**Kick-off: frying cobot arm for hire**

Our customer rents frying cells to snack counters and canteens. Units move often, get knocked, and are run by staff without robot training. They need a six-axis collaborative arm on a pedestal, with gripper and depth camera, that lifts and shakes baskets and serves food. We plan 3,000 a year, as a mid-priced product.

**Work**
- 5 kg on the tool flange in all, of which gripper, camera and their fittings take 1.4 kg; reach 850 mm.
- At least 150°/s in every joint. Base and wrists turn 300° each way.
- Return to a taught point within ±0.2 mm.
- Grip food sticks and basket wires of 3.5 to 5 mm. Push trays and slide doors while the fingers are full.

**Safety**
- Works beside staff: safety functions to ISO 13849-1, category 3, PL d.
- If power fails, a held basket sinks 30 mm at most. A joint can be freed by hand without power.

**Site**
- Hot, oily air and daily wiping; IP54.
- Stands free, without floor bolts, and rolls through an 800 mm doorway. Arm mounting face 700 to 900 mm above the floor.
- The arm alone weighs 22 kg at most, for lifting onto other mounts.
- One fitter changes a joint on site in 30 minutes with hand tools.

**Must fit**
- Customer's mounts: four M8 on a 132 mm circle, two 8 mm dowels on a 128 mm circle.
- Tools: ISO 9409-1-50-4-M6, and an 8-pin M8 socket.
- Customer's gripper: 50 mm stroke, 130 N, own cable, coupling with a spare M5 side thread.
- Customer's camera: 90 x 25 x 25 mm, two M3 threads 45 mm apart, USB cable.
- Control box: 48 V, RS-485, 15 kg; hangs on the pedestal from two headed studs 472 mm apart. A typical programme may draw 200 W.

---

## What a full basket asks of each joint
Take the arm level, with the tool pointing straight out. The grip point then lies 1.09 m out from the shoulder axis and 0.274 m out from the axes of wrists 1 and 2.

- Shoulder: basket 3.6 × 9.81 × 1.09 = 39 Nm, tooling about 13, the arm itself about 54. Total 106 Nm.
- Elbow: about 47 Nm.
- Wrist 2, with its axis level: basket 3.6 × 9.81 × 0.274 = 9.7 Nm, about 12.2 with the tooling. Wrist 1, tilted so that its 95 mm offset counts too: about 13.8 Nm.

At the shoulder, ±0.2 mm at the grip point is 0.6 arc minutes.

## Choices, sized at the brief's limits

| Choice | Taken | Rejected, and why |
|---|---|---|
| Joints | Three large and three small self-contained modules | One size: large wrists add 3 × 2.5 kg, so about 60 Nm at the shoulder and an arm of 26 kg |
| Reducer | Hollow strain wave, 101:1 | Planetary: 3 arc minutes of backlash is 0.95 mm at the grip |
| Upper arm | Tube 86 across, wall 4 | 60 across, same wall: 3.1 times the sag |
| Legs | Castors centred 400 mm from the axis | 300: tips at 399 Nm with the same ballast, and a brake stop can ask 503. 500: 844 mm wide, too wide for the door |

With about 76 Nm mean bending over its 275 mm, the upper tube lets the grip sag 0.3 mm.

## One joint, in two sizes
Housings are tees 118 and 76 mm across. Wires pass through the side port and the hollow shaft, and the lid opens on the electronics. The flexible spline is fixed, and the circular spline drives the output.

| | Large | Small |
|---|---|---|
| Held torque needed | 106 Nm | 13.8 Nm |
| Motor through gear, 80% efficient | 10.5 A × 0.127 × 101 × 0.8 = 108 Nm | 1.4 × 0.10 × 101 × 0.8 = 11 Nm |
| Reducer, mean / repeated peak | 108 / 157 Nm | 11 / 28 Nm |
| Joint peak | 150 Nm | 28 Nm |
| Coupling, friction 0.15 | 10 × 3.8 kN × 0.15 × 51.5 mm = 294 Nm | 8 × 2.1 kN × 0.15 × 32.5 mm = 82 Nm |

At 180°/s the motor turns 3,030 rpm and the large one generates 40 V, which leaves room under 48 V. Crossed rollers in the reducer carry the link. Two 6805 or 6803 bearings, preloaded by a wave spring, carry the motor shaft. Gear and seal flange share one bore, turned in one chucking with the carrier's seat, because these centre the wave generator.

## Holding a basket when power fails
A spring lifts a collared pin between the arms of a star wheel on the motor shaft; a solenoid draws it down. The large wheel's clutch stack ends 10.1 mm above the carrier, so it fits under a board at 12 mm. A spring-applied disc brake would have hardly any play, but would lengthen the joint.

The star slips between bronze washers, so a stop at speed doesn't break the reducer. It is set for 170 and 29 Nm. With friction spread it should hold at least 140 and 24 Nm, and give at most 246 and 43 Nm, against the 284 and 54 Nm that the reducers bear.

Six star arms allow 60°/101 = 0.6° at a large joint, four allow 0.9° at a small one. With the wrist's offset counted, shoulder, elbow and wrist 1 together let the grip sink 11.5 + 7.1 + 4.5 = 23 mm.

## Seams that a fitter can open
At each joint's output, coupling screws stand ready in the driven part. The keyholed flange passes over their heads and twists 12° or 16°, and a spanner tightens them through a gap of 4 or 3.5 mm. A PTFE slide ring and a rubber band then cover the gap. One radial screw sets the angle.

## Gripping greasy wire
The fingertips have 90° vees, 2 mm deep, along and across their faces. Each flat takes 130 / (2 cos 45°) = 92 N. At friction 0.1, four flats hold 37 N along the wire, against 35 N of load; plain faces hold 26 N. A brass peg in the coupling's M5 thread pushes trays and doors.

## A stand that needs no floor bolts
The steel column is 170 across with a 6 mm wall. Four levelling castors stand on jacks 423 mm out, so the tipping line is 299 mm from the axis. Rolled diagonally, the stand is 702 mm wide.

Without ballast it would weigh about 71 kg in all and tip at 700 N × 0.299 m = 209 Nm. A brake stop with the arm upright asks more. The moving masses have 106 / 9.81 = 10.8 kg m and about 9.2 kg m² about the shoulder, so the stop's 246 Nm also pulls sideways with 246 × 10.8 / 9.2 = 289 N, 889 mm up. Together that is 246 + 289 × 0.889 = 503 Nm.

Five steel plates, 590 across and 10 thick, therefore hang under the foot on four M8 screws, whose heads clear the floor by 25 mm when the stand rolls. They add 107 kg, so that tipping takes 1,746 N × 0.299 m = 522 Nm.

That holds for a still arm, with the castors' wheels turned inward. After rolling the wheels trail, which brings the jacks on one side 23 mm inside their castors' centres and the tipping line to 260 mm. At 180°/s the upright arm also pulls upward with 10.8 × 3.14² = 107 N. Tipping then takes (1,746 − 107) × 0.260 = 426 Nm. To bear 503 Nm, the stand needs 503 / 0.260 + 107 − 1,746 = 296 N more, so at least 30 kg, for which the column has room above its foot.

## Pieces at 3,000 arms a year

| Pieces | Material | Process, and what it asks |
|---|---|---|
| Housings | A380 | Die-cast, 9,000 of each size; three slides, 1° draft, 0.5 mm stock on bores |
| Lids | PP | Moulded; parted on the slanting rim |
| Lid seals | Nitrile foam | Die-cut |
| Output flanges, motor shafts | C45 | Turned, milled; flanges nickel plated, shaft seats ground |
| Seal flanges, carriers, hubs, cable tubes | 6061-T6 | Turned |
| Star wheels; friction washers | C45; phosphor bronze | Blanked |
| Cover plates | 5052-H32 | Blanked |
| Slide rings | PTFE | Turned |
| Brake pins; brake springs | 42CrMo4; spring steel | Turned; coiled |
| Passive elbow | A356 | Sand-cast on a core, as its room is wider than its mouth |
| Base plate, tubes, their ends, tool flange, socket cap | 6061-T6 | Sawn or turned, anodised |
| Fingertips; peg | 6061-T6; brass | Milled, anodised black; turned |
| Camera bracket, cable clamp | Acetal | Milled |
| Pedestal | S235 | Sawn and laser-cut, welded, coated |
| Ballast plates | S235 | Laser-cut, coated |
| Boards | FR4 | Reflowed |

Reducers, motors, bearings, shaft seals, encoders, solenoids, castors and connectors are bought.

## Wires inside, tool cables outside
Four wires carry 48 V and RS-485 from board to board through the hollow shafts and side ports. Each joint has a motor encoder and an absolute output encoder. Two processors on its board watch both encoders and the motor currents, and either can stop the joint.

Gripper and camera cables stay outside, where a damaged one can be changed without opening a joint. They are held on every link, with a loop of 515 to 795 mm at each joint.

## Assembly and service
1. Build and test each module up to its cover plate.
2. Weld and coat the pedestal; screw the ballast plates under its foot; fit castors, cap and base plate.
3. Couple outward from base to tool flange, threading the wires at each seam.
4. Plug in, close the lids, then fit camera, gripper, peg and outside cables; calibrate.

To change a joint, the fitter opens its lid, unplugs it, frees any outside cables held on it and parts the seams on either side.

## Check against the brief

| Target | Verdict |
|---|---|
| 5 kg | Missed for long level holds: wrists 1 and 2 need 13.8 and 12.2 Nm against 11 Nm continuous. Within their 28 Nm peak. The shoulder has 108 Nm for 106, which is no real margin, and a basket whose weight lies beyond the fingertips asks more of every joint. The wrists need a larger reducer and motor, sized with a real basket. To help the shoulder, the upper tube can lose 60 mm and still reach 852 mm. That saves (106 − 47) × 60 / 425 = 8 Nm, which 1 kg more in the wrists takes back, so its sum has to be redone with them and may ask for a larger shoulder joint |
| Reach 850 mm | Met: 425 + 392 + 95 = 912 mm to the tool axis, tool down |
| 150°/s | Met: 180°/s, but the controller slows moves that would draw more than 10 A in all |
| 300° each way | Met at the base (360°). Missed at the wrists in folded poses: with wrist 2 at 5 to 55° off square, the last lid meets the forearm; with the tool turned back beside wrist 1, the camera reaches 86 mm from the tool's axis and wrist 1's housing is 57 mm away. The controller bars these poses: can you work without them? |
| ±0.2 mm; IP54; 200 W | To be tested |
| PL d | Not shown: failure rates, diagnostic coverage and common causes have to be worked out to ISO 13849-1 |
| Hot, oily air; wiping | Not shown: motor and board temperatures have to be worked out, so how hot is the air at your fryers? Seals to be tested with oil and cleaner |
| Sticks and wires | Fit met: 2.8 to 5.6 mm. Hold while shaking fails on an upright wire: a shake of 0.1 g asks 39 N, and the flats hold 37 N. The handle must be gripped where it runs level, as the vees then bear 2 × 130 = 260 N across the wire; shaking to be tested |
| Pushing with full fingers | Reach met: the peg ends 80 mm from the tool's axis, the open fingers at 49. What its M5 stud bears has to be worked out: how hard do your doors push back? |
| 30 mm sink | 23 mm worked at the grip, but missed at the far end of a basket that reaches more than 190 mm beyond it, as the joints give 2.1° in all. The star wheels can't take more arms, or the pin may not catch at full speed, so such a basket needs a handle nearer its middle: can you fit one? At full speed a large joint's pin has 2 ms between two star arms, in which its spring lifts it 0.4 mm. With a 0.3 mm chamfer on its collar that hardly catches, so the spring has to be stronger. The far end and pin timing to be tested |
| Freeing by hand | Met with the lid off, but missed for a trapped hand, as that is too slow: each lid needs a sealed push button over the pin, sunk against knocks and marked "Hold the arm first", as a freed joint drops its load. Its seal, its stroke of more than 3.5 mm and room for a fingertip have to be worked out, above all on the small lids |
| Doorway; mounting height | Met: 702 mm with the arm folded and the control box lifted off; 800 mm |
| Standing free | Met for held loads, 106 against at least 426 Nm. Missed by the sum for a brake stop at full speed, 503 against 426 Nm: the column needs at least 30 kg of ballast inside. Fast moves to be tested: their sideways force acts 889 mm above the floor and adds to the moment |
| Arm 22 kg | Met: 18.4 kg, which leaves 3.6 kg for larger joints |
| 30-minute joint change | To be tested |
| Mounts, tool face, socket, gripper, camera, box | Met: M8 holes on 132 mm, dowels on 128; ISO 9409-1-50-4-M6; 8-pin M8; 50 mm stroke, peg in the M5 thread; camera screws 45 mm apart; keyholes 472 mm apart |
| Mid-range cost | Not costed: needs quotes for 3,000 a year |

Risks that I don't accept:
- A brake stop can put 503 Nm on a stand that can tip at 426 Nm, until it has 30 kg more ballast. A larger shoulder joint would stop harder, so this sum has to be redone with it. The drives therefore ramp down first, but a sudden loss of supply gives them no time, so a tipping test has to confirm the ballast. The sideways force of fast moves and knocks has still to be worked out, and at about 175 kg without load and control box, and 205 kg with the added ballast, the stand is much harder to roll.
- Contact is sensed from motor current, without torque sensors, so gear friction hides light touches. Contact forces have to be measured, and speed near staff cut until they meet ISO/TS 15066.

Weak spots that stay open:
- The reducers' life is rated at 67 and 7.8 Nm, so constant full loads shorten it: at the shoulder to (67 / 106)³, a quarter. The hours have to be worked out from a real programme, and the reducers sized by them.
- Near the ends of travel the outside loops bend on an estimated 18 to 30 mm, where 45 mm would give long life. Longer loops or guides have to provide that.
- The encoder hub's screw bears on a thin shaft wall and takes only 0.15 Nm. If it loosens in a shaking test, the hub has to be glued.

The model that follows doesn't have the stronger wrists, the changes at the shoulder, the ballast in the column, the stronger brake springs or the push buttons yet. These, your word on the barred poses, basket handles, the tipping test, contact forces and the other open points above hold up its release. Until the wrists are stronger, a full basket can't be held out level for long.

design.py (build123d, millimetres) builds the pieces and their assembly, and ends with product, the parts list, where each made piece names the folder of its shop programs. Its other words: bodies: what moves as one, the first standing still; joins: how the copies of a body hold; joints: a tree, each at 0 in the pose drawn; stops: copies that meet at the end of a range; couples: gears, screws, belts and cables; springs: their two ends; order: each copy with the way it comes from, and how far; show: about six seconds of the product at work; yearly: how many are made in a year; spec: the ratings, loads, sizes and flows of such a product; drives: what moves each axis; tools: tool points with their payload; harnesses: wires and cables with their ends, holds and runs, cut to length. Part 1 of 4:

FILE: design.py
"""Six-axis collaborative arm, 5 kg and 850 mm, on its pedestal, with gripper and depth camera."""
from collections import defaultdict
from functools import cache
from math import acos, cos, degrees, hypot, radians, sin, tan

from build123d import *


# Axes
SHOULDER_HEIGHT, UPPER_ARM, FOREARM, WRIST_OFFSET, TOOL_OFFSET = 89.2, 425, 392.25, 109.15, 82.3
RATIO, EFFICIENCY, JOINT_RANGE, JOINT_SPEED = 101, 0.8, 360, 180
PAYLOAD, TOOLING = 5, 1.4  # kg on the tool flange in all, and the share of gripper and camera in it

BASE_TURN, SHOULDER_LEAN, ELBOW_BEND, WRIST_1_TURN, WRIST_2_TURN, WRIST_3_TURN, OPENING = 45, 17, 125, -26, 22, 118, 30

# Threads and fits
PITCH = {2.5: 0.45, 3: 0.5, 4: 0.7, 5: 0.8, 6: 1, 8: 1.25, 10: 1.5}
CLEARANCE = {2.5: 2.9, 3: 3.4, 4: 4.5, 5: 5.5, 6: 6.6, 8: 8.5}
LEAD_IN = 0.4
SLIP, PILOT, BOND, TIGHT = 0.02, 0.05, 0.05, 0.005  # on the radius: play of a hub, play of a wide pilot, glue line, grip of a bearing (k5)
CENTRE, JOURNAL = 0.005, 0.025  # on the radius: least play of the turned seats that centre the wave generator (H7/g6); an f7 journal before anodising
O_RING, O_RING_GROOVE_W, O_RING_GROOVE = 1, 1.4, 0.75
# Screws go in with medium threadlocker. Those of the couplings and the upper tube are class 10.9: 3.0 Nm (M4, 3.8 kN) and 1.3 Nm (M3, 2.1 kN) take them to 61% of yield at most
# The encoder hub's screw bears on the thin wall over the tail bush, and is tightened to 0.15 Nm only

# Common to both sizes of joint module
RIM_SLOPE, DRAFT, CAST_STOCK, LIP, RIB = 20, 1, 0.5, 1, 2
SPIGOT_LENGTH, SPIGOT_WALL, ALIGN_DEPTH, ALIGN_SLOT, ALIGN_WASHER_T, SPOT_FACE = 7, 3, 4, 3.1, 0.5, 6
SEAM_STEP, SLIDE_RING_T, FLAT_RING_W, FLAT_RING_T, FLAT_RING_STRETCH = 0.5, 0.6, 4.5, 1, 1.04
LID_WALL, LID_DRAFT, LID_BAND, LID_RECESS = 2, 6, 3, 7
LID_SEAL_T, LID_SEAL_W, LID_GAP = 1.5, 3, 1  # the foam is squeezed by a third
SEAL_DROP, DIAPHRAGM_RELIEF, KEY_W = 2, 1, 4
# Brake, board and encoders: heights above the bearing carrier's deck
CARRIER_T, SPRING_GAP, FRICTION_T = 5, 0.8, 0.8
STAR_Z, STAR_T, STAR_ARM, SHIM_T = 3.5, 2, 5, 1.2
PIN_D, PIN_COLLAR_D, PIN_COLLAR_T, PIN_FOOT, PIN_STROKE, PIN_GROOVE_D = 4, 9, 3, 7, 3.5, 3.2
SOLENOID_Z, SOLENOID_H, SOLENOID_SCREWS, BRAKE_SPRING = PIN_COLLAR_T + PIN_STROKE, 15, [(4, 9), (4, -9)], 5
BRAKE_SPRING_D, BRAKE_SPRING_WIRE, BRAKE_SPRING_FREE = 5.6, 0.35, 12
COIL_OHMS, POLE_T, POLE_GAP = 72, 1.5, 0.2
PIN_CLIP_Z = SOLENOID_Z + SOLENOID_H + BRAKE_SPRING
STAR_SPRING_Z = STAR_Z + STAR_T + FRICTION_T
SPACER, BOARD_T, POST, COVER_T, GROMMET_HOLE, TIE_POST_Y, TIE_POST_LAND = 12, 1.6, 15, 1, 12, -7, 4
BOARD_TOP = SPACER + BOARD_T
COVER_Z = BOARD_TOP + POST
HUB_Z, HUB_SCREW_Z, DISC_Z, DISC_T, SHAFT_TOP, BUSH_LENGTH = 14.5, 17.2, 20, 0.6, 21, 10
RING_Z, RING_SCREW_Z, RING_TOP, RING_T, RING_HUB, RING_INDEX_D = 21.5, 23.7, 27.5, 2, 3.5, 1.5
RING_SCREW_LENGTH, RING_SCREW_TIP = 4, 0.3


def polar(radius, angles):
    return [(radius * cos(radians(a)), radius * sin(radians(a))) for a in angles]


def spaced(count, first=0):
    return [first + k * 360 / count for k in range(count)]


def swung(points, angle):
    c, s = cos(radians(angle)), sin(radians(angle))
    return [(x * c - y * s, x * s + y * c) for x, y in points]


class Module:
    """Sizes of a joint module. Its axis is z, with the output below and the lid above; the side port looks along +x."""

    def __init__(self, **sizes):
        self.__dict__.update(sizes)
        self.flange_top = self.flange_t - self.out
        self.lip_r = self.radius - SEAM_STEP
        self.land_r = self.lip_r + SLIDE_RING_T
        self.land_top = -self.radius - SEAM_STEP
        self.gear_foot = self.seat - self.gear_t
        self.hub_top = self.foot + 1
        self.shoulder = self.seat + self.step
        self.seal_z = self.seat - SEAL_DROP
        self.generator_top = self.seal_z - 2
        self.front_bearing = self.seal_z + self.seal_w + 1
        self.retainer_z = self.front_bearing + self.bearing_w
        self.bearing_hub = self.bearing_r + 2.5
        self.rear_bearing = self.stator_top + 1
        self.deck = self.rear_bearing + self.bearing_w + 2
        self.sleeve_top = self.deck - CARRIER_T
        self.pilot_r = self.stator_r - 1
        self.pilot_top = self.hub_top + 1.5
        self.nose_r = self.end_r - 1
        self.nose_seal_r = self.nose_r + 3
        self.nose_seal_top = self.pilot_top + self.seal_w
        self.shaft_foot = self.pilot_top + 1
        self.nose_top = self.nose_seal_top + 1
        self.tube_foot = self.hub_top - 5
        self.tube_seat = self.tube_r - 0.25
        self.shim_z = STAR_SPRING_Z + self.spring_stack
        self.circlip_z = self.shim_z + SHIM_T
        self.rated = min(round(self.amps * self.torque_constant * RATIO * EFFICIENCY), self.gear_mean)
        self.post_top = self.deck + COVER_Z + COVER_T + self.top_post
        self.bolts = polar(self.bolt_r, self.bolt_angles)
        self.gear_angles = spaced(self.gear_bolts, 180 / self.gear_bolts)
        self.gear_holes = polar(self.gear_bolt_r, self.gear_angles)
        self.hub_holes = polar(self.hub_bolt_r, self.gear_angles)
        self.carrier_holes = polar(self.carrier_bolt_r, self.carrier_angles)
        self.posts = polar(self.post_r, self.post_angles)
        self.tie_post = (self.board_r - 5, TIE_POST_Y)
        self.head_screws = [(self.disc_r + 11, 6.5), (self.disc_r + 11, -6.5)]
        self.head_holes = swung(self.head_screws, self.head_angle)
        self.pin_at = polar(self.pin_r, [self.pin_angle])[0]
        self.solenoid_holes = swung([(self.pin_r + u, v) for u, v in SOLENOID_SCREWS], self.pin_angle)

    def plus(self, ref):
        """The net on a supply plug's plus pin: the board's fuse lies between the two."""
        return "LINE" if ref == self.inlet else "+48V"

    def poles(self, ref):
        """A plug's pins for plus and minus, or for the bus's A and B."""
        return self.outlet_poles if ref == self.outlet else (1, 2)


# The reducers bear 108 and 11 Nm as a mean, 157 and 28 Nm at repeated peaks, 284 and 54 Nm in a stop; their life is rated at 67 and 7.8 Nm
LARGE = Module(
    name="Large", radius=58, barrel=59, wall=3, blend=8, out=68, port=68, foot=-60, rim=38, top=68, crown=7, panel=15,
    flange_t=3, spigot=47, bolt=4, bolt_r=51.5, bolt_length=12, washer_r=4, washer_t=0.8, keyhole=8.6, twist=12,
    bolt_angles=[s * a for s in (1, -1) for a in (30, 60, 90, 120, 150)],
    post_r=50, post_angles=spaced(4, 45), top_post=SPACER, rib_angles=[90, 120, 180, 240, 270],
    gear_size=25, gear_r=55, gear_t=22, seat=-27, gear_bolt_r=51, gear_bolts=12, gear_screw=35, race_r=45, spline_r=31, o_rings=(93, 67),
    hub_r=42.5, hub_bolt_r=38.5, hub_screw=16, floor=4, step=3, seal_r=16, seal_w=4, window=(18, -14, 42, 17), port_floor=27,
    stator_r=42.5, stator_bore=27.5, stator_foot=-20, stator_top=9, rotor_foot=-12, rotor_top=8, sleeve_r=46,
    bearing="6805", shaft_r=12.5, bearing_r=18.5, bearing_w=7, ring_r=14.4, end_r=11, shaft_bore=8, tube_r=7.5, tube_bore=6,
    carrier_r=54.5, carrier_bolt_r=50.5, carrier_angles=[30, 150, 210, 330], notch=(10, 35), board_r=54, board_notch=45.5,
    pin_r=33, pin_angle=270, star_arms=6, groove_r=10.5, clip_t=1.2, disc_r=25.5, head_angle=180, sensor_angle=90,
    springs=2, spring_t=0.5, spring_r=17.3, spring_stack=1.4, shim_r=15, mouth=1.5, key_depth=1,
    retainer_r=19.5, retainer_w=3.25, retainer_t=1.5, preload=60, bundle=3.5, tie_z=12,
    plugs=dict(J1=(46.5, 19), J2=(48, 30.5), J3=(39.5, 0), J4=(47.5, -21), J5=(37, -24), J6=(47, 250)),
    inlet="J2", outlet="J1", outlet_poles=(2, 1), fuse=6.3, gauge="1.0 mm2", amps=10.5, gear_mean=108, peak=150, torque_constant=0.127,
    grams=dict(ring=560, output=430, generator=130, stator=510, rotor=210))
SMALL = Module(
    name="Small", radius=37.5, barrel=38, wall=2.5, blend=8, out=47.15, port=47.5, foot=-40, rim=25, top=55, crown=7, panel=10,
    flange_t=2.65, spigot=28.5, bolt=3, bolt_r=32.5, bolt_length=10, washer_r=3, washer_t=0.5, keyhole=6.8, twist=16,
    bolt_angles=spaced(8, 22.5),
    post_r=29, post_angles=spaced(3, 60), top_post=6, rib_angles=[45, 135, 180, 270],
    gear_size=14, gear_r=35, gear_t=15, seat=-20, gear_bolt_r=32, gear_bolts=8, gear_screw=25, race_r=27.5, spline_r=17.5, o_rings=(57, 37.5),
    hub_r=25, hub_bolt_r=22, hub_screw=12, floor=3.5, step=2.5, seal_r=11.5, seal_w=3, window=(12, -10, 26, 10), port_floor=24,
    stator_r=26, stator_bore=16, stator_foot=-15, stator_top=3, rotor_foot=-8.5, rotor_top=2, sleeve_r=29,
    bearing="6803", shaft_r=8.5, bearing_r=13, bearing_w=5, ring_r=9.95, end_r=7.5, shaft_bore=5.25, tube_r=5, tube_bore=4,
    carrier_r=34.3, carrier_bolt_r=31, carrier_angles=[90, 225, 315], notch=(10, 20), board_r=33, board_notch=25,
    pin_r=22, pin_angle=263, star_arms=4, groove_r=7.15, clip_t=1, disc_r=16, head_angle=144, sensor_angle=205,
    springs=1, spring_t=0.8, spring_r=11.3, spring_stack=0.8, shim_r=11, mouth=LEAD_IN, key_depth=0.7,
    retainer_r=13.6, retainer_w=2.2, retainer_t=1.2, preload=30, bundle=2.5, tie_z=8,
    plugs=dict(J1=(26.5, 80), J2=(26.5, 104), J3=(26.5, 37), J4=(27, -30), J5=(27, -44.5), J6=(27, 235)),
    inlet="J1", outlet="J2", outlet_poles=(1, 2), fuse=3.15, gauge="AWG22", amps=1.4, gear_mean=11, peak=28, torque_constant=0.10,
    grams=dict(ring=205, output=170, generator=35, stator=140, rotor=35))

# Base plate: 149 across, four M8 on a 132 circle, a hole and a slot for two 8 mm dowels
BASE_R, BASE_BOLT_R, BASE_SEAT, BASE_EDGE, BASE_CONE = 74.5, 66, 8, 7, 13.5
BASE_HEIGHT = SHOULDER_HEIGHT - LARGE.out
BASE_BOLTS, BASE_DOWELS = polar(BASE_BOLT_R, spaced(4, 45)), polar(BASE_BOLT_R - 2, [90, 270])
DOWEL_PRESS_D, DOWEL_DEPTH, DOWEL_SLOT = 7.97, 6.5, 10
EARTH_AT, EARTH_STUD, TERMINAL_T = (-8, -30), 4, 1
BASE_FLOOR, GLAND_Z, GLAND_FLAT, BOLT_POCKET, GLAND_POCKET = 2.5, 9.5, 57, 16, 24

# Tubes and passive elbow
UPPER_R, UPPER_BORE, UPPER_FLANGE_T, UPPER_BLEND, UPPER_SLEEVE = 43, 39, 4, 3, 25
UPPER_START = UPPER_FLANGE_T + UPPER_BLEND
UPPER_LENGTH = UPPER_ARM - 2 * (LARGE.port + UPPER_START)
FORE_R, FORE_BORE, FORE_SLEEVE, FORE_END, FORE_SLOT, FORE_SCREW_Z = SMALL.radius, 35, 20, 9.5, 3.5, 5.5
TUBE_RING_BORE, TUBE_RING_W, TUBE_RING_T = 71.5, 4, 2
UPPER_SEAT, FORE_SEAT, CROSS_SCREW_Z = 39.5, 35.5, 10  # each tube's ends are bored for their bonded sleeves, which cross screws clock and retain
ELBOW_FACE = LARGE.port - WRIST_OFFSET + SMALL.out + SMALL.port
ELBOW_END, ELBOW_BORE_DEPTH, ELBOW_CORE_D, SAND_STOCK = 62, 8, 60, 3
FORE_LENGTH = FOREARM - ELBOW_END - SMALL.port - FORE_END
# Round sections of the bend: (x, z) at its back, (x, z) at its throat, wall
ELBOW_ROWS = [((-58, ELBOW_FACE + SAND_STOCK), (58, ELBOW_FACE + SAND_STOCK), 13), ((-56, 38), (58, 51), 12), ((-47, 15), (58, 46.5), 7), ((-29, -7), (58.3, 42.5), 5),
              ((-1, -25), (59, 39.7), 5), ((31, -35), (60.2, 38), 5.5), ((ELBOW_END + SAND_STOCK, -FORE_R), (ELBOW_END + SAND_STOCK, FORE_R), 7)]

# Tool flange: ISO 9409-1-50-4-M6
TOOL_BOSS_R, TOOL_BOSS, TOOL_RECESS_R, TOOL_BOLT_R, TOOL_DOWEL = 31.5, 6.5, 15.75, 25, 6
TOOL_BOLTS = polar(TOOL_BOLT_R, spaced(4, 45))
TOOL_LENGTH = TOOL_OFFSET - SMALL.out
SOCKET_Z, SOCKET_FLAT, SOCKET_FLAT_W = -22.5, 35, 12
TOOL_LEDGE, TOOL_FLOOR, TOOL_BOARD_R, TOOL_SCREW_R, TOOL_SCREW_ANGLES = -14.5, -10, 27, 23, spaced(2, 90)
TOOL_BOARD_HOLES = polar(TOOL_SCREW_R, TOOL_SCREW_ANGLES)
LEDGE_RELIEF, LEDGE_RELIEF_W, LAND_ANGLE = 1, 10, 20  # the board lies on a land at each screw, and its copper stands clear of the earthed metal
LEDGE_RELIEFS = [(angle + LAND_ANGLE, angle + 180 - LAND_ANGLE) for angle in TOOL_SCREW_ANGLES]
TOOL_PLUG, TOOL_TIE, TIE_HOLE, TOOL_FUSE = (-9, -11), (-15, 0), 3, 1  # the wires are tied to the board through two holes
TOOL_TIE_HOLES = [(TOOL_TIE[0], TOOL_TIE[1] + side * 3) for side in (1, -1)]
SOCKET_NETS = ["AI2", "AI3", "DI1", "DI0", "+24V", "DO1", "DO0", "GND"]

# Camera and its bracket
BRACKET_T, CAMERA_X, CAMERA_PAD, CAMERA_W, CAMERA_H, CAMERA_PITCH, BRACKET_W = 10, 66, 16, 90, 25, 45, 56
CAMERA_HOLES = [(CAMERA_X, s * CAMERA_PITCH / 2) for s in (1, -1)]
LIMITER_HOLE, LIMITER_KNURL = 9, 0.2  # steel sleeves take the tool bolts' clamping force off the plastic

# Gripper: heights above its coupling; its body's sections are (z, wide, deep, corner)
COUPLING_T, GRIPPER_TOP, GRIPPER_COVER, GRIPPER_SEAT, STROKE = 11, 100.5, 94, 42, 50
GRIPPER_ROWS = [(26, 74.6, 74.6, 37), (43, 68, 66, 31), (60, 61, 56, 25), (77, 66, 52, 19), (GRIPPER_COVER, 74, 54, 14)]
GRIPPER_BOLTS = polar(33, [52, 128, 232, 308])
LAMP_AT = (17, 275)
COVER_SCREWS = [(x, y) for x in (29, 0, -29) for y in (19.5, -19.5)]
PINION_R, RACK_Z, RACK_W, RACK_FOOT, RACK_TAIL = 4, 86, 8, 3, 13
TIP_LENGTH, TIP_ROOT, TIP_W, TIP_T, TIP_POINT_R, TIP_SLOPE, TIP_HOLES = 115, 55, 26, 18, 3.5, 11, [(6, 0), (16, 0)]
TIP_Z, TIP_THREAD, HOLDER_T, HOLDER_H = GRIPPER_TOP + 0.5, 11, 6, 22
TIP_VEE, TIP_VEES = 2, range(40, 101, 15)  # 90 degree vees along and across the gripping face take sticks and a basket's wire handle

# Peg under the gripper: heights above its boss on the coupling
PEG_AT, PEG_BOSS_R, PEG_BOSS = (4.5, 172), 6.5, 2.5
PEG_FLATS, PEG_LENGTH, PEG_NECK_R, PEG_NECK = 10, 40, 4.25, 14
PEG_THREAD, PEG_STUD, PEG_RELIEF, PEG_RELIEF_R = 5, 8, 1.5, 1.9

# Outside cables
USB_D, GRIPPER_CABLE_D, BASE_CABLE_D, USB_AT = 4.5, 5, 7.6, 35
STRAP_AT, STRAP_W, STRAP_T, STRAP_LAP, STRAP_TAIL = 217, 10, 1.5, (235, 275), 32  # its end laps it between these angles, and runs out straight
TAIL_R, TAIL_BEND, TAIL_BELOW, TAIL_TURN = 3.5, 15, 12, -25  # the strain relief of each extension cable, by which the strap holds its connector
M12_LENGTH, M12_BOOT, M12_BOOT_R, M12_LEAN, M12_ANGLE = 42, 15, 5.5, 50, 22
USB_TAPER, USB_SOCKET, USB_PLUG, USB_LENGTH, USB_LEAN, USB_ANGLE = 8, (10, 18, 20), (8, 16, 22), 58, 23, 2
CLAMP_AT, CLAMP_W, CLAMP_T, CLAMP_GAP, CLAMP_EAR, CLAMP_REACH, CLAMP_SCREW_Y, CLAMP_THREAD = 224, 12, 7, 0.75, 10, 56, 50, 4
SEAT_X, SEAT_D, SEAT_GAP, TOWER_W, KEEPER_TOP, KEEPER_PITCH, KEEPER_THREAD = 57, USB_D + GRIPPER_CABLE_D, 0.5, 26, 8, 18, 10
HOLDER_R, HOLDER_PAD, HOLDER_WALL, HOLDER_W, HOLDER_HEIGHT = 8, 1, 1.6, 6, 9  # self-adhesive cable holders

# Pedestal
COLUMN_R, COLUMN_WALL, CAP_R, CAP_WALL, CAP_HEIGHT, CAP_T, CAP_SCREW_DROP = 85, 6, 95, 12, 93, 15, 61
CAP_BORE = COLUMN_R + 1.5  # room for raw tube 1% over size, its coat and the weld's shrinkage; the three screws centre the cap
# Their cone points wedge, at 12 Nm (6 kN each), into countersinks that lie a little lower, and so draw the cap's plate down on the column's end
CAP_SCREW, CAP_SCREW_LENGTH, CAP_SCREW_CONE, DIMPLE_D, DIMPLE_DRAW = 10, 22, 3, 5, 0.2
CAP_SCREW_ANGLES = spaced(3, -18)
HANGER_TURN, HANGER_T, HANGER_HOLES, EAR_AT, EAR_R = -11, 10, [(0, -270), (0, -443)], (240, -188), 42
EAR_HOLES = [(side * (EAR_AT[0] - 4), EAR_AT[1] + 18) for side in (1, -1)]
HANGER_GROOVE_W, HANGER_GROOVE_DEPTH = 30, 1.5  # the column lies on both edges of this groove
HANGER_X = (COLUMN_R ** 2 - HANGER_GROOVE_W ** 2 / 4) ** 0.5
STAND, LEG_ANGLES, LEG_T, LEG_TOP, LEG_TIP, LEG_REACH = 800, spaced(4, 160), 12, 205, 15, 440
PAD_AT, PAD_TOP, PAD_W, PAD_PITCH, PAD_HOLE = 400, 156, 100, 75, 9
PAD_HOLES = [(x * PAD_PITCH / 2, y * PAD_PITCH / 2) for x in (1, -1) for y in (1, -1)]
FOOT_R, FOOT_TOP, FOOT_DRAIN, WELD_ROOM = 110, 100, 40, 12
BALLAST_R, BALLAST_T, BALLAST_PLATES, BALLAST_HOLES = 295, 10, 5, polar(98, spaced(4, 36))  # clear of the swivelling castors; the screws stand between the legs
CASTOR_H, CASTOR_PLATE, CASTOR_TRAIL, WHEEL_R, WHEEL_W, WHEEL_LIFT, AXLE_D, WASHER_T = PAD_TOP - LEG_T, 6, 46, 37.5, 30, 8, 10, 1.6


# Features
def broken(corners):
    """A lathe profile of (r, z) points; a third number breaks that corner by so much."""
    points = []
    for k, (r, z, *edge) in enumerate(corners):
        if not edge:
            points.append((r, z))
            continue
        for other in (corners[k - 1], corners[(k + 1) % len(corners)]):
            share = edge[0] / hypot(other[0] - r, other[1] - z)
            points.append((r + (other[0] - r) * share, z + (other[1] - z) * share))
    return points


def spin(corners, mode=Mode.ADD, on=Plane.XY):
    """Revolves a lathe profile about the normal of a plane."""
    with BuildSketch(Plane(on.origin, on.x_dir, -on.y_dir)) as profile:
        Polygon(*broken(corners), align=None)
    revolve(profile.sketch.faces(), Axis(on.origin, on.z_dir), mode=mode)


def band(r0, r1, z0, z1):
    return [(r0, z0), (r1, z0), (r1, z1), (r0, z1)]


def turned(corners):
    with BuildPart() as piece:
        spin(corners)
    return piece.part


def level(z, way=1):
    """The plane at height z, seen from above (1) or from below (-1)."""
    return Plane((0, 0, z), (1, 0, 0), (0, 0, way))


def radial(radius, z, angle=0):
    """The plane that touches a cylinder about z, seen from outside."""
    (x, y), = polar(1, [angle])
    return Plane((radius * x, radius * y, z), (0, 0, 1), (x, y, 0))


def drill(face, points, d, depth):
    with Locations(face), Locations(*points):
        Cylinder(d / 2, depth, align=(Align.CENTER, Align.CENTER, Align.MAX), mode=Mode.SUBTRACT)


def tap_drill(d):
    return round((d - PITCH[d]) * 20) / 20 if d < 3 else round(d - PITCH[d] + 0.01, 1)


def tap(face, points, d, depth):
    """Blind threads, drilled two pitches deeper."""
    drill(face, points, d, depth)
    drill(face, points, tap_drill(d), depth + 2 * PITCH[d])


def block(x0, x1, y0, y1, z0, z1, mode=Mode.ADD):
    with Locations((x0, y0, z0)):
        Box(x1 - x0, y1 - y0, z1 - z0, align=Align.MIN, mode=mode)


def webs(on, angles, r0, r1, width, height, mode):
    """Radial ribs or bosses that stand on a plane and narrow with the draft."""
    with BuildSketch(on) as feet:
        with Locations(*[Rot(0, 0, a) * Pos((r0 + r1) / 2, 0) for a in angles]):
            Rectangle(r1 - r0, width + 2 * lean(height))
    extrude(feet.sketch, height, taper=DRAFT, mode=mode)


def lean(depth):
    return depth * tan(radians(DRAFT))


def d_hole(radius, flat, z0, z1):
    """A bore with a flat on its -x side."""
    with BuildSketch(level(z0)) as hole:
        Circle(radius)
        with Locations((-flat, 0)):
            Rectangle(radius, 2 * radius, align=(Align.MAX, Align.CENTER), mode=Mode.SUBTRACT)
    extrude(hole.sketch, z1 - z0, mode=Mode.SUBTRACT)


def o_ring_groove(bore, face, side):
    """In the face at this height, which looks up (1) or down (-1)."""
    middle = (bore + O_RING) / 2
    spin(band(middle - O_RING_GROOVE_W / 2, middle + O_RING_GROOVE_W / 2, *sorted((face, face - side * O_RING_GROOVE))), Mode.SUBTRACT)


def rounded_outline(corners, on=Plane.XY):
    """A flat outline of (x, y, corner radius)."""
    with BuildSketch(on) as outline:
        Polygon(*[c[:2] for c in corners], align=None)
        for x, y, r in corners:
            fillet(outline.vertices().sort_by_distance((x, y, 0))[0], r)
    return outline.sketch


def port_holes(j, face):
    """The female side of a module coupling: its ring of threads and the radial alignment screw."""
    tap(face, j.bolts, j.bolt, j.bolt_length - 2)
    side = Plane(face.location * radial(j.radius - 1, -ALIGN_DEPTH).location)
    drill(side.offset(4), [(0, 0)], SPOT_FACE, 4)
    drill(side, [(0, 0)], 3, j.radius - j.spigot)


def keyhole(j):
    """The slot of the screw on +x: its head passes at the far end."""
    with BuildSketch() as slot:
        SlotArc(Edge.make_circle(j.bolt_r, start_angle=0, end_angle=j.twist), CLEARANCE[j.bolt])
        with Locations(*polar(j.bolt_r, [j.twist])):
            Circle(j.keyhole / 2)
    return slot.sketch


def keyholes(j, z):
    extrude(Sketch([Pos(0, 0, z) * Rot(0, 0, a) * keyhole(j).face() for a in j.bolt_angles]), j.flange_t, dir=(0, 0, 1), mode=Mode.SUBTRACT)


def guide_groove(j, z):
    """The slot in a spigot that the alignment screw enters."""
    block(j.spigot - SPIGOT_WALL - 1, j.spigot + 1, -ALIGN_SLOT / 2, ALIGN_SLOT / 2, z - SPIGOT_LENGTH, z - 2, Mode.SUBTRACT)


# Joint housing: a die-cast T, parted at y = 0, with a slide in each of its three mouths
def rim_plane(j, lift=0):
    s, c = sin(radians(RIM_SLOPE)), cos(radians(RIM_SLOPE))
    return Plane((0, 0, j.rim), (c, 0, s), (-s, 0, c)).offset(lift)


def port_plane(x):
    return Plane((x, 0, 0), (0, 0, 1), (1, 0, 0))


@cache
def housing_skin(j):
    """Barrel and port with their blend, all three mouths over length."""
    with BuildPart() as skin:
        Cylinder(j.barrel, 2 * j.barrel + 30, rotation=(0, 0, 180))
        with Locations(port_plane(0)):
            Cylinder(j.radius, j.port + 5, rotation=(0, 0, 180), align=(Align.CENTER, Align.CENTER, Align.MIN))
        fillet(skin.edges().filter_by(GeomType.BSPLINE), j.blend)
    return skin.part


@cache
def motor_room(j):
    """What the lid-side slide forms: the ribbed room round and above the stator sleeve."""
    floor, height, inner = j.shoulder + j.floor, j.top, j.barrel - j.wall
    sleeve = j.sleeve_top + CAST_STOCK
    with BuildPart() as room:
        spin([(0, sleeve), (j.sleeve_r, sleeve), (j.sleeve_r + lean(sleeve - floor), floor, 1), (inner - lean(j.rim - floor), floor, 1),
              (inner + lean(height - j.rim), height), (0, height)])
        base = level(floor - 1)
        webs(base, j.gear_angles, j.stator_r, j.barrel, 2 * j.bolt - 0.5, 2.5 * j.bolt - j.floor + 1, Mode.SUBTRACT)
        webs(base, j.rib_angles, j.stator_r, j.barrel, RIB - 0.5, sleeve - floor - 2, Mode.SUBTRACT)
        webs(base, j.carrier_angles, j.stator_r, j.barrel, 5.5, sleeve - floor + 1, Mode.SUBTRACT)
    return room.part


def gear_bores(j):
    """One seat for gear unit and seal flange, then those of stator and carrier, from the output end: (r, up to z)."""
    return [(j.gear_r, j.shoulder), (j.stator_r + BOND, j.stator_top), (j.pilot_r, j.sleeve_top + 2 * CAST_STOCK)]


@cache
def gear_room(j):
    """What the output-side slide forms: those seats, with stock and draft."""
    z = j.foot - LIP - 2
    corners = [(0, z)]
    for r, top in gear_bores(j):
        corners += [(r - CAST_STOCK, z), (r - CAST_STOCK - lean(top - z), top - CAST_STOCK)]
        z = top - CAST_STOCK
    return turned(corners + [(0, z)])


@cache
def port_room(j):
    """What the port slide forms: the pocket between the screw bosses, and the window for the wires."""
    inner, depth = j.radius - j.wall, j.port + 2 - j.port_floor
    half, low, high, corner = j.window
    with BuildPart() as room:
        spin([(0, 0), (inner - lean(depth), 0), (inner, depth), (0, depth)], on=port_plane(j.port_floor))
        boss_r = j.spigot - CAST_STOCK - lean(depth)
        webs(port_plane(j.port_floor - 1), [0, *j.bolt_angles], boss_r, j.barrel, 2 * j.bolt - 0.5, depth + 2, Mode.SUBTRACT)
        Cylinder(j.barrel, 3 * j.barrel, rotation=(0, 0, 180), mode=Mode.SUBTRACT)
        with BuildSketch(radial(-j.barrel - 1, 0, 180)):
            with Locations(((low + high) / 2, 0)):
                RectangleRounded(high - low, 2 * half, corner)
        extrude(amount=j.barrel - j.sleeve_r - 0.5, taper=2 * DRAFT)
    return room.part


@cache
def housing_casting(j):
    with BuildPart() as casting:
        add(housing_skin(j))
        for mouth in (rim_plane(j), level(j.foot - LIP - CAST_STOCK, -1), port_plane(j.port + CAST_STOCK)):
            split(bisect_by=mouth, keep=Keep.BOTTOM)
        for room in (motor_room(j), gear_room(j), port_room(j)):
            add(room, mode=Mode.SUBTRACT)
    return casting.part


def housing_bore(j):
    """Its mouth is chamfered so that the coupling screws can be backed off two turns."""
    z = j.foot - LIP
    corners = [(j.lip_r, z)]
    for r, top in gear_bores(j):
        corners += [(r, z, j.mouth if r == j.gear_r else LEAD_IN), (r, top)]
        z = top
    return corners


def housing_lands(j):
    """Above the lip that carries the slide ring: its stop, and the seat of the flat ring."""
    return [(j.lip_r, j.foot), (j.land_r, j.foot), (j.land_r, j.land_top)]


def housing(j):
    with BuildPart() as body:
        add(housing_casting(j))
        bore = housing_bore(j)
        spin(bore + [(0, bore[-1][1]), (0, j.foot - 5), (j.port, j.foot - 5), (j.port, j.land_top), *housing_lands(j)[::-1]], Mode.SUBTRACT)
        drill(level(j.sleeve_top + 2), [(0, 0)], 2 * j.carrier_r + 0.6, 2)
        split(bisect_by=port_plane(j.port), keep=Keep.BOTTOM)
        drill(port_plane(j.port), [(0, 0)], 2 * j.spigot, SPIGOT_LENGTH + 0.5)
        port_holes(j, port_plane(j.port))
        drill(level(j.shoulder, -1), j.gear_holes, j.bolt, 2.5 * j.bolt + 0.5)
        tap(level(j.sleeve_top), j.carrier_holes, 3, 6.5)
    return body.part


def lid_dome(j, inset):
    """The lid's drafted, round-edged cap; its axis is shifted so that it meets the slanting rim all round."""
    slope = tan(radians(LID_DRAFT))
    shift = j.barrel * tan(radians(RIM_SLOPE)) * slope
    r, top = j.barrel - 0.2 - inset, j.top - inset
    with BuildPart() as dome:
        with BuildSketch(Plane.XZ.shift_origin((shift, 0, 0))) as profile:
            Polygon((0, 0), (r + j.rim * slope, 0), (r - (top - j.rim) * slope, top), (0, top), align=None)
            fillet(profile.vertices().group_by(Axis.Y)[-1].sort_by(Axis.X)[-1], j.crown - inset)
        revolve(axis=Axis((shift, 0, 0), (0, 0, 1)))
    return dome.part


def lid_notches(j, grow, mode):
    """The screw recesses, open to the side; grown by the wall they are the bosses under them."""
    with BuildSketch(level(j.post_top + LID_WALL - grow)) as floors:
        with Locations(*[Rot(0, 0, a) * Pos(j.post_r + 10, 0) for a in j.post_angles]):
            SlotCenterToCenter(20, LID_RECESS + 1.6 * grow)
    extrude(floors.sketch, 14, taper=-2 * DRAFT, mode=mode)


@cache
def lid_outside(j):
    with BuildPart() as rim:
        spin([(0, 0), (j.barrel + 0.9 + lean(j.rim), 0), (j.barrel + 0.9 - lean(j.top - j.rim), j.top), (0, j.top)])
        split(bisect_by=rim_plane(j, LID_GAP + LID_BAND), keep=Keep.BOTTOM)
    with BuildPart() as panel:
        with BuildSketch(Plane.YZ):
            Trapezoid(2 * j.panel + 3, j.top - 2 * j.crown, 90 - 2 * DRAFT, align=(Align.CENTER, Align.MIN))
        extrude(amount=-j.port)
        add(lid_dome(j, -0.6), mode=Mode.INTERSECT)
    with BuildPart() as outside:
        add(lid_dome(j, 0))
        add(panel.part)
        add(rim.part)
        lid_notches(j, 0, Mode.SUBTRACT)
    return outside.part


@cache
def lid_room(j):
    with BuildPart() as room:
        add(lid_dome(j, LID_WALL))
        lid_notches(j, LID_WALL, Mode.SUBTRACT)
        with Locations(level(j.post_top - 1)), Locations(*j.posts):
            Cylinder(CLEARANCE[3] / 2, LID_WALL + 1, align=(Align.CENTER, Align.CENTER, Align.MIN))
    return room.part


def lid(j):
    with BuildPart() as cap:
        add(lid_outside(j))
        split(bisect_by=rim_plane(j, LID_GAP), keep=Keep.TOP)
        add(lid_room(j), mode=Mode.SUBTRACT)
    return cap.part


def lid_seal_ovals(j):
    return [(r / cos(radians(RIM_SLOPE)), r) for r in (j.barrel + 0.2, j.barrel - LID_SEAL_W)]


def lid_seal(j):
    outer, inner = lid_seal_ovals(j)
    with BuildPart() as seal:
        with BuildSketch():
            Ellipse(*outer)
            Ellipse(*inner, mode=Mode.SUBTRACT)
        extrude(amount=LID_SEAL_T)
    return seal.part


# Output side
def ring_land(j, top):
    """The step on a flange's rim; the slide ring spans the seam from here to the housing's lip."""
    return [(j.radius, top - LIP), (j.lip_r, top - LIP), (j.lip_r, top)]


def output_flange_profile(j):
    face, tip, pilot, inner = -j.out, -j.out - SPIGOT_LENGTH, j.spline_r + 0.5 - SLIP, j.spigot - SPIGOT_WALL
    relief, boss = j.hub_bolt_r - j.bolt - 1, j.nose_seal_r + 1.5
    return [(j.tube_seat, j.tube_foot, LEAD_IN), (relief - 3, j.tube_foot), (relief, face), (inner, face), (inner, tip, LEAD_IN),
            (j.spigot - PILOT, tip, LEAD_IN), (j.spigot - PILOT, face), (j.radius, face, LEAD_IN), *ring_land(j, j.flange_top), (j.hub_r, j.flange_top),
            (j.hub_r, j.hub_top, LEAD_IN), (pilot, j.hub_top), (pilot, j.pilot_top, LEAD_IN), (boss, j.pilot_top), (boss, j.nose_seal_top, 0.3),
            (j.nose_seal_r, j.nose_seal_top, LEAD_IN), (j.nose_seal_r, j.pilot_top), (j.tube_seat, j.pilot_top)]


def output_flange(j):
    with BuildPart() as flange:
        spin(output_flange_profile(j))
        keyholes(j, -j.out)
        guide_groove(j, -j.out)
        drill(level(j.hub_top), j.hub_holes, CLEARANCE[j.bolt], j.hub_top + j.out)
    return flange.part


def cable_tube_profile(j):
    """It passes through the tail bush. The glue line at its foot takes up the flange's run-out."""
    top, foot, seat, journal = j.deck + RING_TOP, j.tube_seat - BOND, j.tube_seat - SLIP, j.tube_r - JOURNAL
    return [(j.tube_bore, j.tube_foot, 0.3), (foot, j.tube_foot, 0.2), (foot, j.pilot_top), (journal, j.pilot_top),
            (journal, j.deck + RING_Z), (seat, j.deck + RING_Z), (seat, top, 0.2), (j.tube_bore, top, 0.3)]


def ring_index_face(j):
    return radial(j.tube_seat - SLIP, j.deck + RING_SCREW_Z)


def cable_tube(j):
    with BuildPart() as tube:
        spin(cable_tube_profile(j))
        drill(ring_index_face(j), [(0, 0)], RING_INDEX_D, 2)
    return tube.part


def slide_ring_profile(j):
    """Its collar keeps the flat ring off the turning flange."""
    bore, collar, low, ledge = j.lip_r + BOND, j.land_r + SLIDE_RING_T, j.flange_top - LIP + 0.2, j.land_top - FLAT_RING_W
    return [(bore, low), (collar, low), (collar, ledge), (j.land_r, ledge), (j.land_r, j.foot), (bore, j.foot)]


def flat_ring_profile(j):
    """Bought 4% under size, and drawn as it sits across housing and slide ring."""
    return band(j.land_r, j.land_r + FLAT_RING_T, j.land_top - FLAT_RING_W, j.land_top)


def race(j, grow):
    """The vee of the crossed roller track, from below."""
    middle = j.gear_foot + j.gear_t / 2 - 1
    return [(j.race_r + grow, middle - 2), (j.race_r + 2 + grow, middle), (j.race_r + grow, middle + 2)]


def gear_ring(j):
    """Fixed part of the strain wave unit: the bearing's outer ring and the hat-shaped flexible spline."""
    mouth = j.hub_top + 2.5
    with BuildPart() as ring:
        spin([(j.race_r + BOND, j.gear_foot), *race(j, BOND), (j.race_r + BOND, j.seat - 1), (j.spline_r, j.seat - 1), (j.spline_r, mouth),
              (j.spline_r - 0.6, mouth), (j.spline_r - 0.6, j.seat), (j.gear_r - CENTRE, j.seat, LEAD_IN), (j.gear_r - CENTRE, j.gear_foot)])
        o_ring_groove(j.o_rings[0], j.seat, 1)
        drill(level(j.seat), j.gear_holes, CLEARANCE[j.bolt], j.gear_t)
    return ring.part


def gear_output(j):
    """The circular spline with the bearing's inner ring."""
    with BuildPart() as ring:
        spin([(j.spline_r + 0.5, j.hub_top), (j.hub_r, j.hub_top), (j.hub_r, j.gear_foot), (j.race_r, j.gear_foot), *race(j, 0),
              (j.race_r, j.seat - 2), (j.spline_r + 1, j.seat - 2), (j.spline_r + 1, j.gear_foot + 4), (j.spline_r + 0.1, j.gear_foot + 4),
              (j.spline_r + 0.1, j.hub_top + 2), (j.spline_r + 0.5, j.hub_top + 2)])
        o_ring_groove(j.o_rings[1], j.hub_top, -1)
        drill(level(j.hub_top, -1), j.hub_holes, j.bolt, 2.5 * j.bolt)
    return ring.part


def wave_generator(j):
    recess = j.nose_seal_r + 2.5
    with BuildPart() as cam:
        spin([(0, j.nose_top), (recess, j.nose_top), (recess, j.hub_top + 3), (j.spline_r - 0.7, j.hub_top + 3), (j.spline_r - 0.7, j.gear_foot + 4),
              (j.end_r + 3, j.gear_foot + 4), (j.end_r + 3, j.generator_top), (0, j.generator_top)])
        d_hole(j.end_r + CENTRE, j.end_r - 0.5 + SLIP, j.hub_top, j.generator_top - 2)
        drill(level(j.generator_top), [(0, 0)], 2 * (j.end_r + CENTRE), 2)
    return cam.part


# Motor
def seal_flange_profile(j, groove=True):
    rim, web, hub, ring_top = j.gear_r - CENTRE, j.shoulder + DIAPHRAGM_RELIEF, j.bearing_hub, j.retainer_z + j.retainer_t
    ring_groove = [(j.bearing_r, ring_top), (j.retainer_r, ring_top), (j.retainer_r, j.retainer_z - 0.1), (j.bearing_r, j.retainer_z - 0.1)]  # DIN 472
    return [(j.seal_r, j.seal_z, LEAD_IN), (hub, j.seal_z, LEAD_IN), (hub, j.seat), (rim, j.seat, 0.2), (rim, j.shoulder, 0.6),
            (j.pilot_r, j.shoulder), (j.pilot_r, web, LEAD_IN), (hub, web), (hub, ring_top + 2, LEAD_IN), (j.bearing_r, ring_top + 2, LEAD_IN),
            *(ring_groove if groove else []), (j.bearing_r, j.front_bearing), (j.ring_r + 0.6, j.front_bearing),
            (j.ring_r + 0.6, j.seal_z + j.seal_w), (j.seal_r, j.seal_z + j.seal_w)]


def diaphragm_relief(j):
    """From and to in radius: here the flange stands clear of the flexible spline's diaphragm."""
    return j.bearing_hub, j.race_r + 0.2


def seal_flange(j):
    """The gear's screws clamp its rim between the gear's solid ring and the housing. It locates the motor's front bearing both ways."""
    with BuildPart() as flange:
        spin(seal_flange_profile(j))
        spin(band(*diaphragm_relief(j), j.seat, j.seat + DIAPHRAGM_RELIEF), Mode.SUBTRACT)
        drill(level(j.shoulder), j.gear_holes, CLEARANCE[j.bolt], j.step)
    return flange.part


def bearing_retainer(j):
    """Two turns of flat wire. It has no lugs, and so stays clear of the shaft's shoulder and the inner ring."""
    with BuildPart() as coil:
        spin(band(j.retainer_r - j.retainer_w, j.retainer_r, 0, j.retainer_t))
        block(0, j.retainer_r, -3, 3, j.retainer_t / 2, j.retainer_t, Mode.SUBTRACT)
    return coil.part


def shaft_seal(shaft, bore, width):
    lip, case = shaft - 0.15, bore + 0.1
    return turned([(lip, 0), (shaft + 1, 0), (shaft + 1.4, width - 1), (bore - 1, width - 1), (bore - 1, 0), (case, 0), (case, width, LEAD_IN), (shaft + 0.6, width)])


def shaft_seats(j):
    """The ground rounds, (r, from z, to z): nose seal, wave generator, shaft seal with front bearing, rear bearing, brake with encoder."""
    brake = j.deck + STAR_Z - FRICTION_T
    return [(j.nose_r, j.shaft_foot, j.nose_top), (j.end_r - CENTRE, j.nose_top, j.generator_top), (j.shaft_r + TIGHT, j.generator_top, j.retainer_z),
            (j.shaft_r + TIGHT, j.rear_bearing, brake), (j.end_r - SLIP, brake, j.deck + SHAFT_TOP)]


def motor_shaft_profile(j, groove=True, stock=0):
    rotor_r, clip, (_, brake, top) = j.shaft_r + 1 - BOND, j.deck + j.circlip_z, shaft_seats(j)[-1]
    nose, cam, seat, _, end = (r + stock for r, _, _ in shaft_seats(j))
    clip_groove = [(end, clip - 0.1), (j.groove_r, clip - 0.1), (j.groove_r, clip + j.clip_t), (end, clip + j.clip_t)]  # DIN 471
    return [(j.shaft_bore, j.shaft_foot, 0.3), (nose, j.shaft_foot, LEAD_IN + stock), (nose, j.nose_top), (cam, j.nose_top, LEAD_IN + stock),
            (cam, j.generator_top), (seat, j.generator_top, 0.6 + stock), (seat, j.retainer_z), (rotor_r, j.retainer_z),
            (rotor_r, j.rotor_foot - 1.5), (j.shaft_r + 2, j.rotor_foot - 1.5), (j.shaft_r + 2, j.rotor_foot), (rotor_r, j.rotor_foot),
            (rotor_r, j.rear_bearing, 0.3), (seat, j.rear_bearing), (seat, brake, 0.3 + stock), (end, brake), *(clip_groove if groove else []),
            (end, top, 0.3 + stock), (j.tube_r + 1, top, 0.2), (j.tube_r + 1, top - BUSH_LENGTH), (j.shaft_bore, top - BUSH_LENGTH)]


def shaft_flat(j):
    """From and to in z: the wave generator's flat."""
    return j.nose_top, j.generator_top - 1.5


def keyway(j):
    """Seen from the side, x along the shaft: it takes the friction washers' tabs and the encoder hub's screw."""
    _, brake, top = shaft_seats(j)[-1]
    with BuildSketch() as slot:
        with Locations(((brake + top) / 2, 0)):
            SlotCenterToCenter(top - brake + 1, KEY_W)
    return slot.sketch


def motor_shaft(j):
    with BuildPart() as shaft:
        spin(motor_shaft_profile(j))
        block(-j.shaft_r, 0.5 - j.end_r, -j.end_r, j.end_r, *shaft_flat(j), Mode.SUBTRACT)
        extrude(radial(j.end_r - j.key_depth, 0, 180) * keyway(j), 4, mode=Mode.SUBTRACT)
    return shaft.part


def stator(j):
    """A bonded lamination stack, with its potted end turns."""
    turns = j.stator_foot + 4
    return turned([(j.stator_bore + 1, j.stator_foot, 1), (j.stator_r - 1.5, j.stator_foot, 1), (j.stator_r - 1.5, turns), (j.stator_r, turns),
                   (j.stator_r, j.stator_top, LEAD_IN), (j.stator_bore, j.stator_top, 1), (j.stator_bore, turns), (j.stator_bore + 1, turns)])


def bearing_ring(j, outer):
    r0, r1 = (j.ring_r + BOND, j.bearing_r) if outer else (j.ring_r, j.shaft_r)
    middle = j.bearing_w / 2  # the balls are drawn as a ridge
    return turned([(r0, 0), (r1, 0, 0.3), (r1, j.bearing_w, 0.3), (r0, j.bearing_w), (r0, middle + 1), (r0 + 1, middle), (r0, middle - 1)])


def carrier_profile(j):
    lip = j.rear_bearing + j.bearing_w + SPRING_GAP
    return [(j.bearing_r, j.rear_bearing, LEAD_IN), (j.pilot_r - CENTRE, j.rear_bearing, LEAD_IN), (j.pilot_r - CENTRE, j.sleeve_top),
            (j.carrier_r, j.sleeve_top, LEAD_IN), (j.carrier_r, j.deck, LEAD_IN), (j.ring_r + 1, j.deck), (j.ring_r + 1, lip), (j.bearing_r, lip)]


def wire_notch(j, start, side=None):
    """The way for the wires past carrier and board, on the port's side."""
    side = side or -j.notch[0]
    with BuildSketch() as notch:
        with Locations((start, side)):
            RectangleRounded(j.radius + 6 - start, j.notch[0] - side, 4.5, align=Align.MIN)
    return notch.sketch


def carrier(j):
    deck, through = level(j.deck), j.deck - j.rear_bearing
    with BuildPart() as plate:
        spin(carrier_profile(j))
        extrude(wire_notch(j, j.notch[1]), j.deck, mode=Mode.SUBTRACT)
        drill(deck, j.carrier_holes, CLEARANCE[3], through)
        drill(deck, j.posts + j.head_holes, 3, through)
        drill(deck, j.solenoid_holes, 2.5, through)
        drill(deck, [j.pin_at], PIN_D, through)
    return plate.part


# Brake
def star_corners(j):
    root, tip, half = j.end_r + 5, j.pin_r - PIN_D / 2 - 0.5, STAR_ARM / 2
    corners = []
    for a in spaced(j.star_arms):
        arm = swung([(root, -half - 1.5), (tip, -half), (tip, half), (root, half + 1.5)], a)
        corners += [(x, y, r) for (x, y), r in zip(arm, (3, 1.5, 1.5, 3))]
    return corners


def star_wheel(j):
    with BuildPart() as star:
        extrude(rounded_outline(star_corners(j)), STAR_T)
        drill(level(STAR_T), [(0, 0)], 2 * j.end_r + 0.2, STAR_T)
    return star.part


def friction_washer_bore(j):
    with BuildSketch() as bore:
        Circle(j.end_r + PILOT)
        with Locations((j.key_depth - j.end_r - 0.1, 0)):
            Rectangle(3, KEY_W - 0.15, align=(Align.MAX, Align.CENTER), mode=Mode.SUBTRACT)
    return bore.sketch


def friction_washer(j):
    """Its tab lies in the shaft's keyway, so that only the star's two faces slip."""
    with BuildPart() as disc:
        spin(band(0, j.spring_r + 0.2, 0, FRICTION_T))
        extrude(friction_washer_bore(j), FRICTION_T, mode=Mode.SUBTRACT)
    return disc.part


def star_spring(j):
    """One of a nested stack, as fitted; the waves of the small joints' single washer are left out"""
    bore, cone = j.end_r + 0.2, j.spring_stack - j.springs * j.spring_t
    return turned([(bore, cone), (j.spring_r, 0), (j.spring_r, j.spring_t), (bore, cone + j.spring_t)])


def brake_pin_profile(groove=True):
    r, collar = PIN_D / 2 - PILOT, PIN_COLLAR_D / 2
    clip_groove = [(r, PIN_CLIP_Z - 0.05), (PIN_GROOVE_D / 2, PIN_CLIP_Z - 0.05), (PIN_GROOVE_D / 2, PIN_CLIP_Z + 0.6), (r, PIN_CLIP_Z + 0.6)]  # DIN 6799
    return [(0, -PIN_FOOT), (r, -PIN_FOOT, LEAD_IN), (r, 0), (collar, 0, 0.3), (collar, PIN_COLLAR_T, 0.3), (r, PIN_COLLAR_T),
            *(clip_groove if groove else []), (r, PIN_CLIP_Z + 2.5, LEAD_IN), (0, PIN_CLIP_Z + 2.5)]


def make_brake_pin():
    """It runs through the solenoid; its top is pushed to free the joint by hand."""
    return turned(brake_pin_profile())


def make_brake_spring():
    return turned(band(BRAKE_SPRING_D / 2 - BRAKE_SPRING_WIRE, BRAKE_SPRING_D / 2, 0, BRAKE_SPRING))


def make_solenoid():
    with BuildPart() as frame:
        block(-4.5, 6, -6, 6, SOLENOID_Z, SOLENOID_Z + SOLENOID_H)
        block(5, 6.5, -6, 6, 0, SOLENOID_Z + SOLENOID_H)
        block(1.5, 6.5, -11.5, 11.5, 0, 1.5)
        drill(level(1.5), [(0, 0)], PIN_COLLAR_D + 0.8, 1.5)
        drill(level(1.5), SOLENOID_SCREWS, CLEARANCE[2.5], 1.5)
        drill(level(SOLENOID_Z + SOLENOID_H), [(0, 0)], PIN_D + 0.2, SOLENOID_H)
        drill(level(SOLENOID_Z + SOLENOID_H - POLE_T), [(0, 0)], 6.3, SOLENOID_H - 2 * POLE_T)  # coil and flux sleeve are left out
    return frame.part

def open_clip(bore, outside, thickness, gap):
    with BuildPart() as clip:
        spin(band(bore / 2, outside / 2, 0, thickness))
        block(0, outside, -gap / 2, gap / 2, 0, thickness, Mode.SUBTRACT)
    return clip.part


# Board and encoders
def drive_board_outline(j):
    with BuildSketch() as outline:
        Circle(j.board_r)
        Circle(j.end_r + 1.5, mode=Mode.SUBTRACT)
        add(wire_notch(j, j.board_notch, TIE_POST_Y + TIE_POST_LAND), mode=Mode.SUBTRACT)
        with Locations(Rot(0, 0, j.pin_angle) * Pos(j.pin_r - 5.2, 0)):
            RectangleRounded(30, 13.5, 1, align=(Align.MIN, Align.CENTER), mode=Mode.SUBTRACT)
    return outline.sketch


def drive_board(j):
    with BuildPart() as board:
        extrude(drive_board_outline(j), BOARD_T)
        drill(level(BOARD_T), [*j.posts, *j.head_holes, j.tie_post], 3.2, BOARD_T)
    return board.part


def hex_post(length):
    with BuildPart() as post:
        with BuildSketch():
            RegularPolygon(2.5, 6, major_radius=False)
        extrude(amount=length)
        spin(band(0, 1.5, -5, 0))
        drill(level(length), [(0, 0)], 3, min(7, length - 1))
    return post.part


def encoder_hub_profile(j):
    return [(j.end_r, HUB_Z, 0.3), (j.end_r + 4, HUB_Z, 0.3), (j.end_r + 4, DISC_Z), (j.end_r + 1.5 - SLIP, DISC_Z), (j.end_r + 1.5 - SLIP, SHAFT_TOP, 0.3),
            (j.end_r, SHAFT_TOP)]


def encoder_hub(j):
    with BuildPart() as hub:
        spin(encoder_hub_profile(j))
        drill(radial(j.end_r + 4, HUB_SCREW_Z, 180), [(0, 0)], 3, 5)
    return hub.part


def optical_head(j):
    """A fork round the disc's edge."""
    with BuildPart() as head:
        block(j.disc_r + 1, j.disc_r + 14, -9.5, 9.5, 0, 10)
        chamfer(head.edges().filter_by(Axis.Z), 1.5)
        block(j.disc_r - 4, j.disc_r + 1, -5, 5, 3, 10)
        block(j.disc_r - 4, j.disc_r + 1, -5, 5, DISC_Z - BOARD_TOP - 0.6, DISC_Z - BOARD_TOP + DISC_T + 0.6, Mode.SUBTRACT)
        drill(level(10), j.head_screws, 3.2, 10)
    return head.part


def ring_screw_face(j):
    return radial(j.tube_seat + RING_HUB, RING_SCREW_Z)


def magnet_ring(j):
    """The cone point of its set screw seats in a hole in the cable tube: the ring can't slip, and finds its zero again after a change of board."""
    hub = j.tube_seat + RING_HUB
    with BuildPart() as ring:
        spin([(j.tube_seat, RING_Z), (hub, RING_Z), (hub, RING_TOP - RING_T), (j.disc_r, RING_TOP - RING_T), (j.disc_r, RING_TOP), (j.tube_seat, RING_TOP)])
        drill(ring_screw_face(j), [(0, 0)], 2.5, RING_HUB + 1)
    return ring.part


def make_magnetic_head():
    with BuildPart() as head:
        block(0, 4, -4.5, 4.5, 0, RING_TOP - BOARD_TOP)
    return head.part


def cover_corners(j):
    if j is LARGE:
        p = j.posts[0][0]
        quarter = [(26.5, 24, 8), (p + 3.5, p - 4, 3), (p + 3.5, p + 3.5, 3.4)]
        half = [(x, -y, r) for x, y, r in quarter[::-1]] + quarter
        return half + [(-x, -y, r) for x, y, r in half]
    corners = []
    for a in j.post_angles:
        arm = swung([(11.5, -14.5), (19, -3.6), (j.post_r + 3.6, -3.6), (j.post_r + 3.6, 3.6), (19, 3.6), (11.5, 14.5)], a)
        corners += [(x, y, r) for (x, y), r in zip(arm, (8, 4, 3.4, 3.4, 4, 8))]
    return corners


def cover_outline(j):
    """The large plate has a bay for the brake pin."""
    corners = cover_corners(j)
    if j is LARGE:
        edge = corners[-1][1]
        corners += [(-9, edge, 2), (-5, edge + 11, 3), (5, edge + 11, 3), (9, edge, 2)]
    return corners


def cover_plate(j):
    with BuildPart() as plate:
        extrude(rounded_outline(cover_outline(j)), COVER_T)
        drill(level(COVER_T), j.posts, 3.2, COVER_T)
        drill(level(COVER_T), [(0, 0)], GROMMET_HOLE, COVER_T)
    return plate.part


def grommet(j):
    """Slit, so that it closes round the threaded wires; it keeps their twist from the plugs."""
    r, bore, top = GROMMET_HOLE / 2, j.bundle / 2, COVER_T + 1.2
    with BuildPart() as rubber:
        spin([(bore, -0.8, 0.5), (r + 0.6, -0.8), (r + 0.6, 0), (r, 0), (r, COVER_T), (r + 1.5, COVER_T), (r + 1.5, top, 0.5), (bore, top, 0.5)])
        block(-GROMMET_HOLE, 0, -0.05, 0.05, -1, top, Mode.SUBTRACT)
    return rubber.part


# The made pieces of the two sizes of module
def make_large_housing():
    return housing(LARGE)


def make_small_housing():
    return housing(SMALL)


def make_large_lid():
    return lid(LARGE)


def make_small_lid():
    return lid(SMALL)


def make_large_lid_seal():
    return lid_seal(LARGE)


def make_small_lid_seal():
    return lid_seal(SMALL)


def make_large_output_flange():
    return output_flange(LARGE)


def make_small_output_flange():
    return output_flange(SMALL)


def make_large_cable_tube():
    return cable_tube(LARGE)


def make_small_cable_tube():
    return cable_tube(SMALL)


def make_large_slide_ring():
    return turned(slide_ring_profile(LARGE))


def make_small_slide_ring():
    return turned(slide_ring_profile(SMALL))


def make_large_seal_flange():
    return seal_flange(LARGE)


def make_small_seal_flange():
    return seal_flange(SMALL)


def make_large_motor_shaft():
    return motor_shaft(LARGE)


def make_small_motor_shaft():
    return motor_shaft(SMALL)


def make_large_carrier():
    return carrier(LARGE)


def make_small_carrier():
    return carrier(SMALL)


def make_large_star_wheel():
    return star_wheel(LARGE)


def make_small_star_wheel():
    return star_wheel(SMALL)


def make_large_friction_washer():
    return friction_washer(LARGE)


def make_small_friction_washer():
    return friction_washer(SMALL)


def make_large_drive_board():
    return drive_board(LARGE)


def make_small_drive_board():
    return drive_board(SMALL)


def make_large_encoder_hub():
    return encoder_hub(LARGE)


def make_small_encoder_hub():
    return encoder_hub(SMALL)


def make_large_cover_plate():
    return cover_plate(LARGE)


def make_small_cover_plate():
    return cover_plate(SMALL)


# Base plate
def base_plate_profile():
    return [(0, 0), (BASE_R, 0, LEAD_IN), (BASE_R, BASE_EDGE), (LARGE.radius + 3, BASE_CONE), (LARGE.radius, BASE_CONE), (LARGE.radius, BASE_HEIGHT, LEAD_IN),
            (LARGE.spigot, BASE_HEIGHT, LEAD_IN), (LARGE.spigot, BASE_FLOOR), (0, BASE_FLOOR)]


def dowel_slot():
    with BuildSketch() as slot:
        with Locations(BASE_DOWELS[1]):
            SlotOverall(DOWEL_SLOT, 8 + 2 * CENTRE, rotation=90)
    return slot.sketch
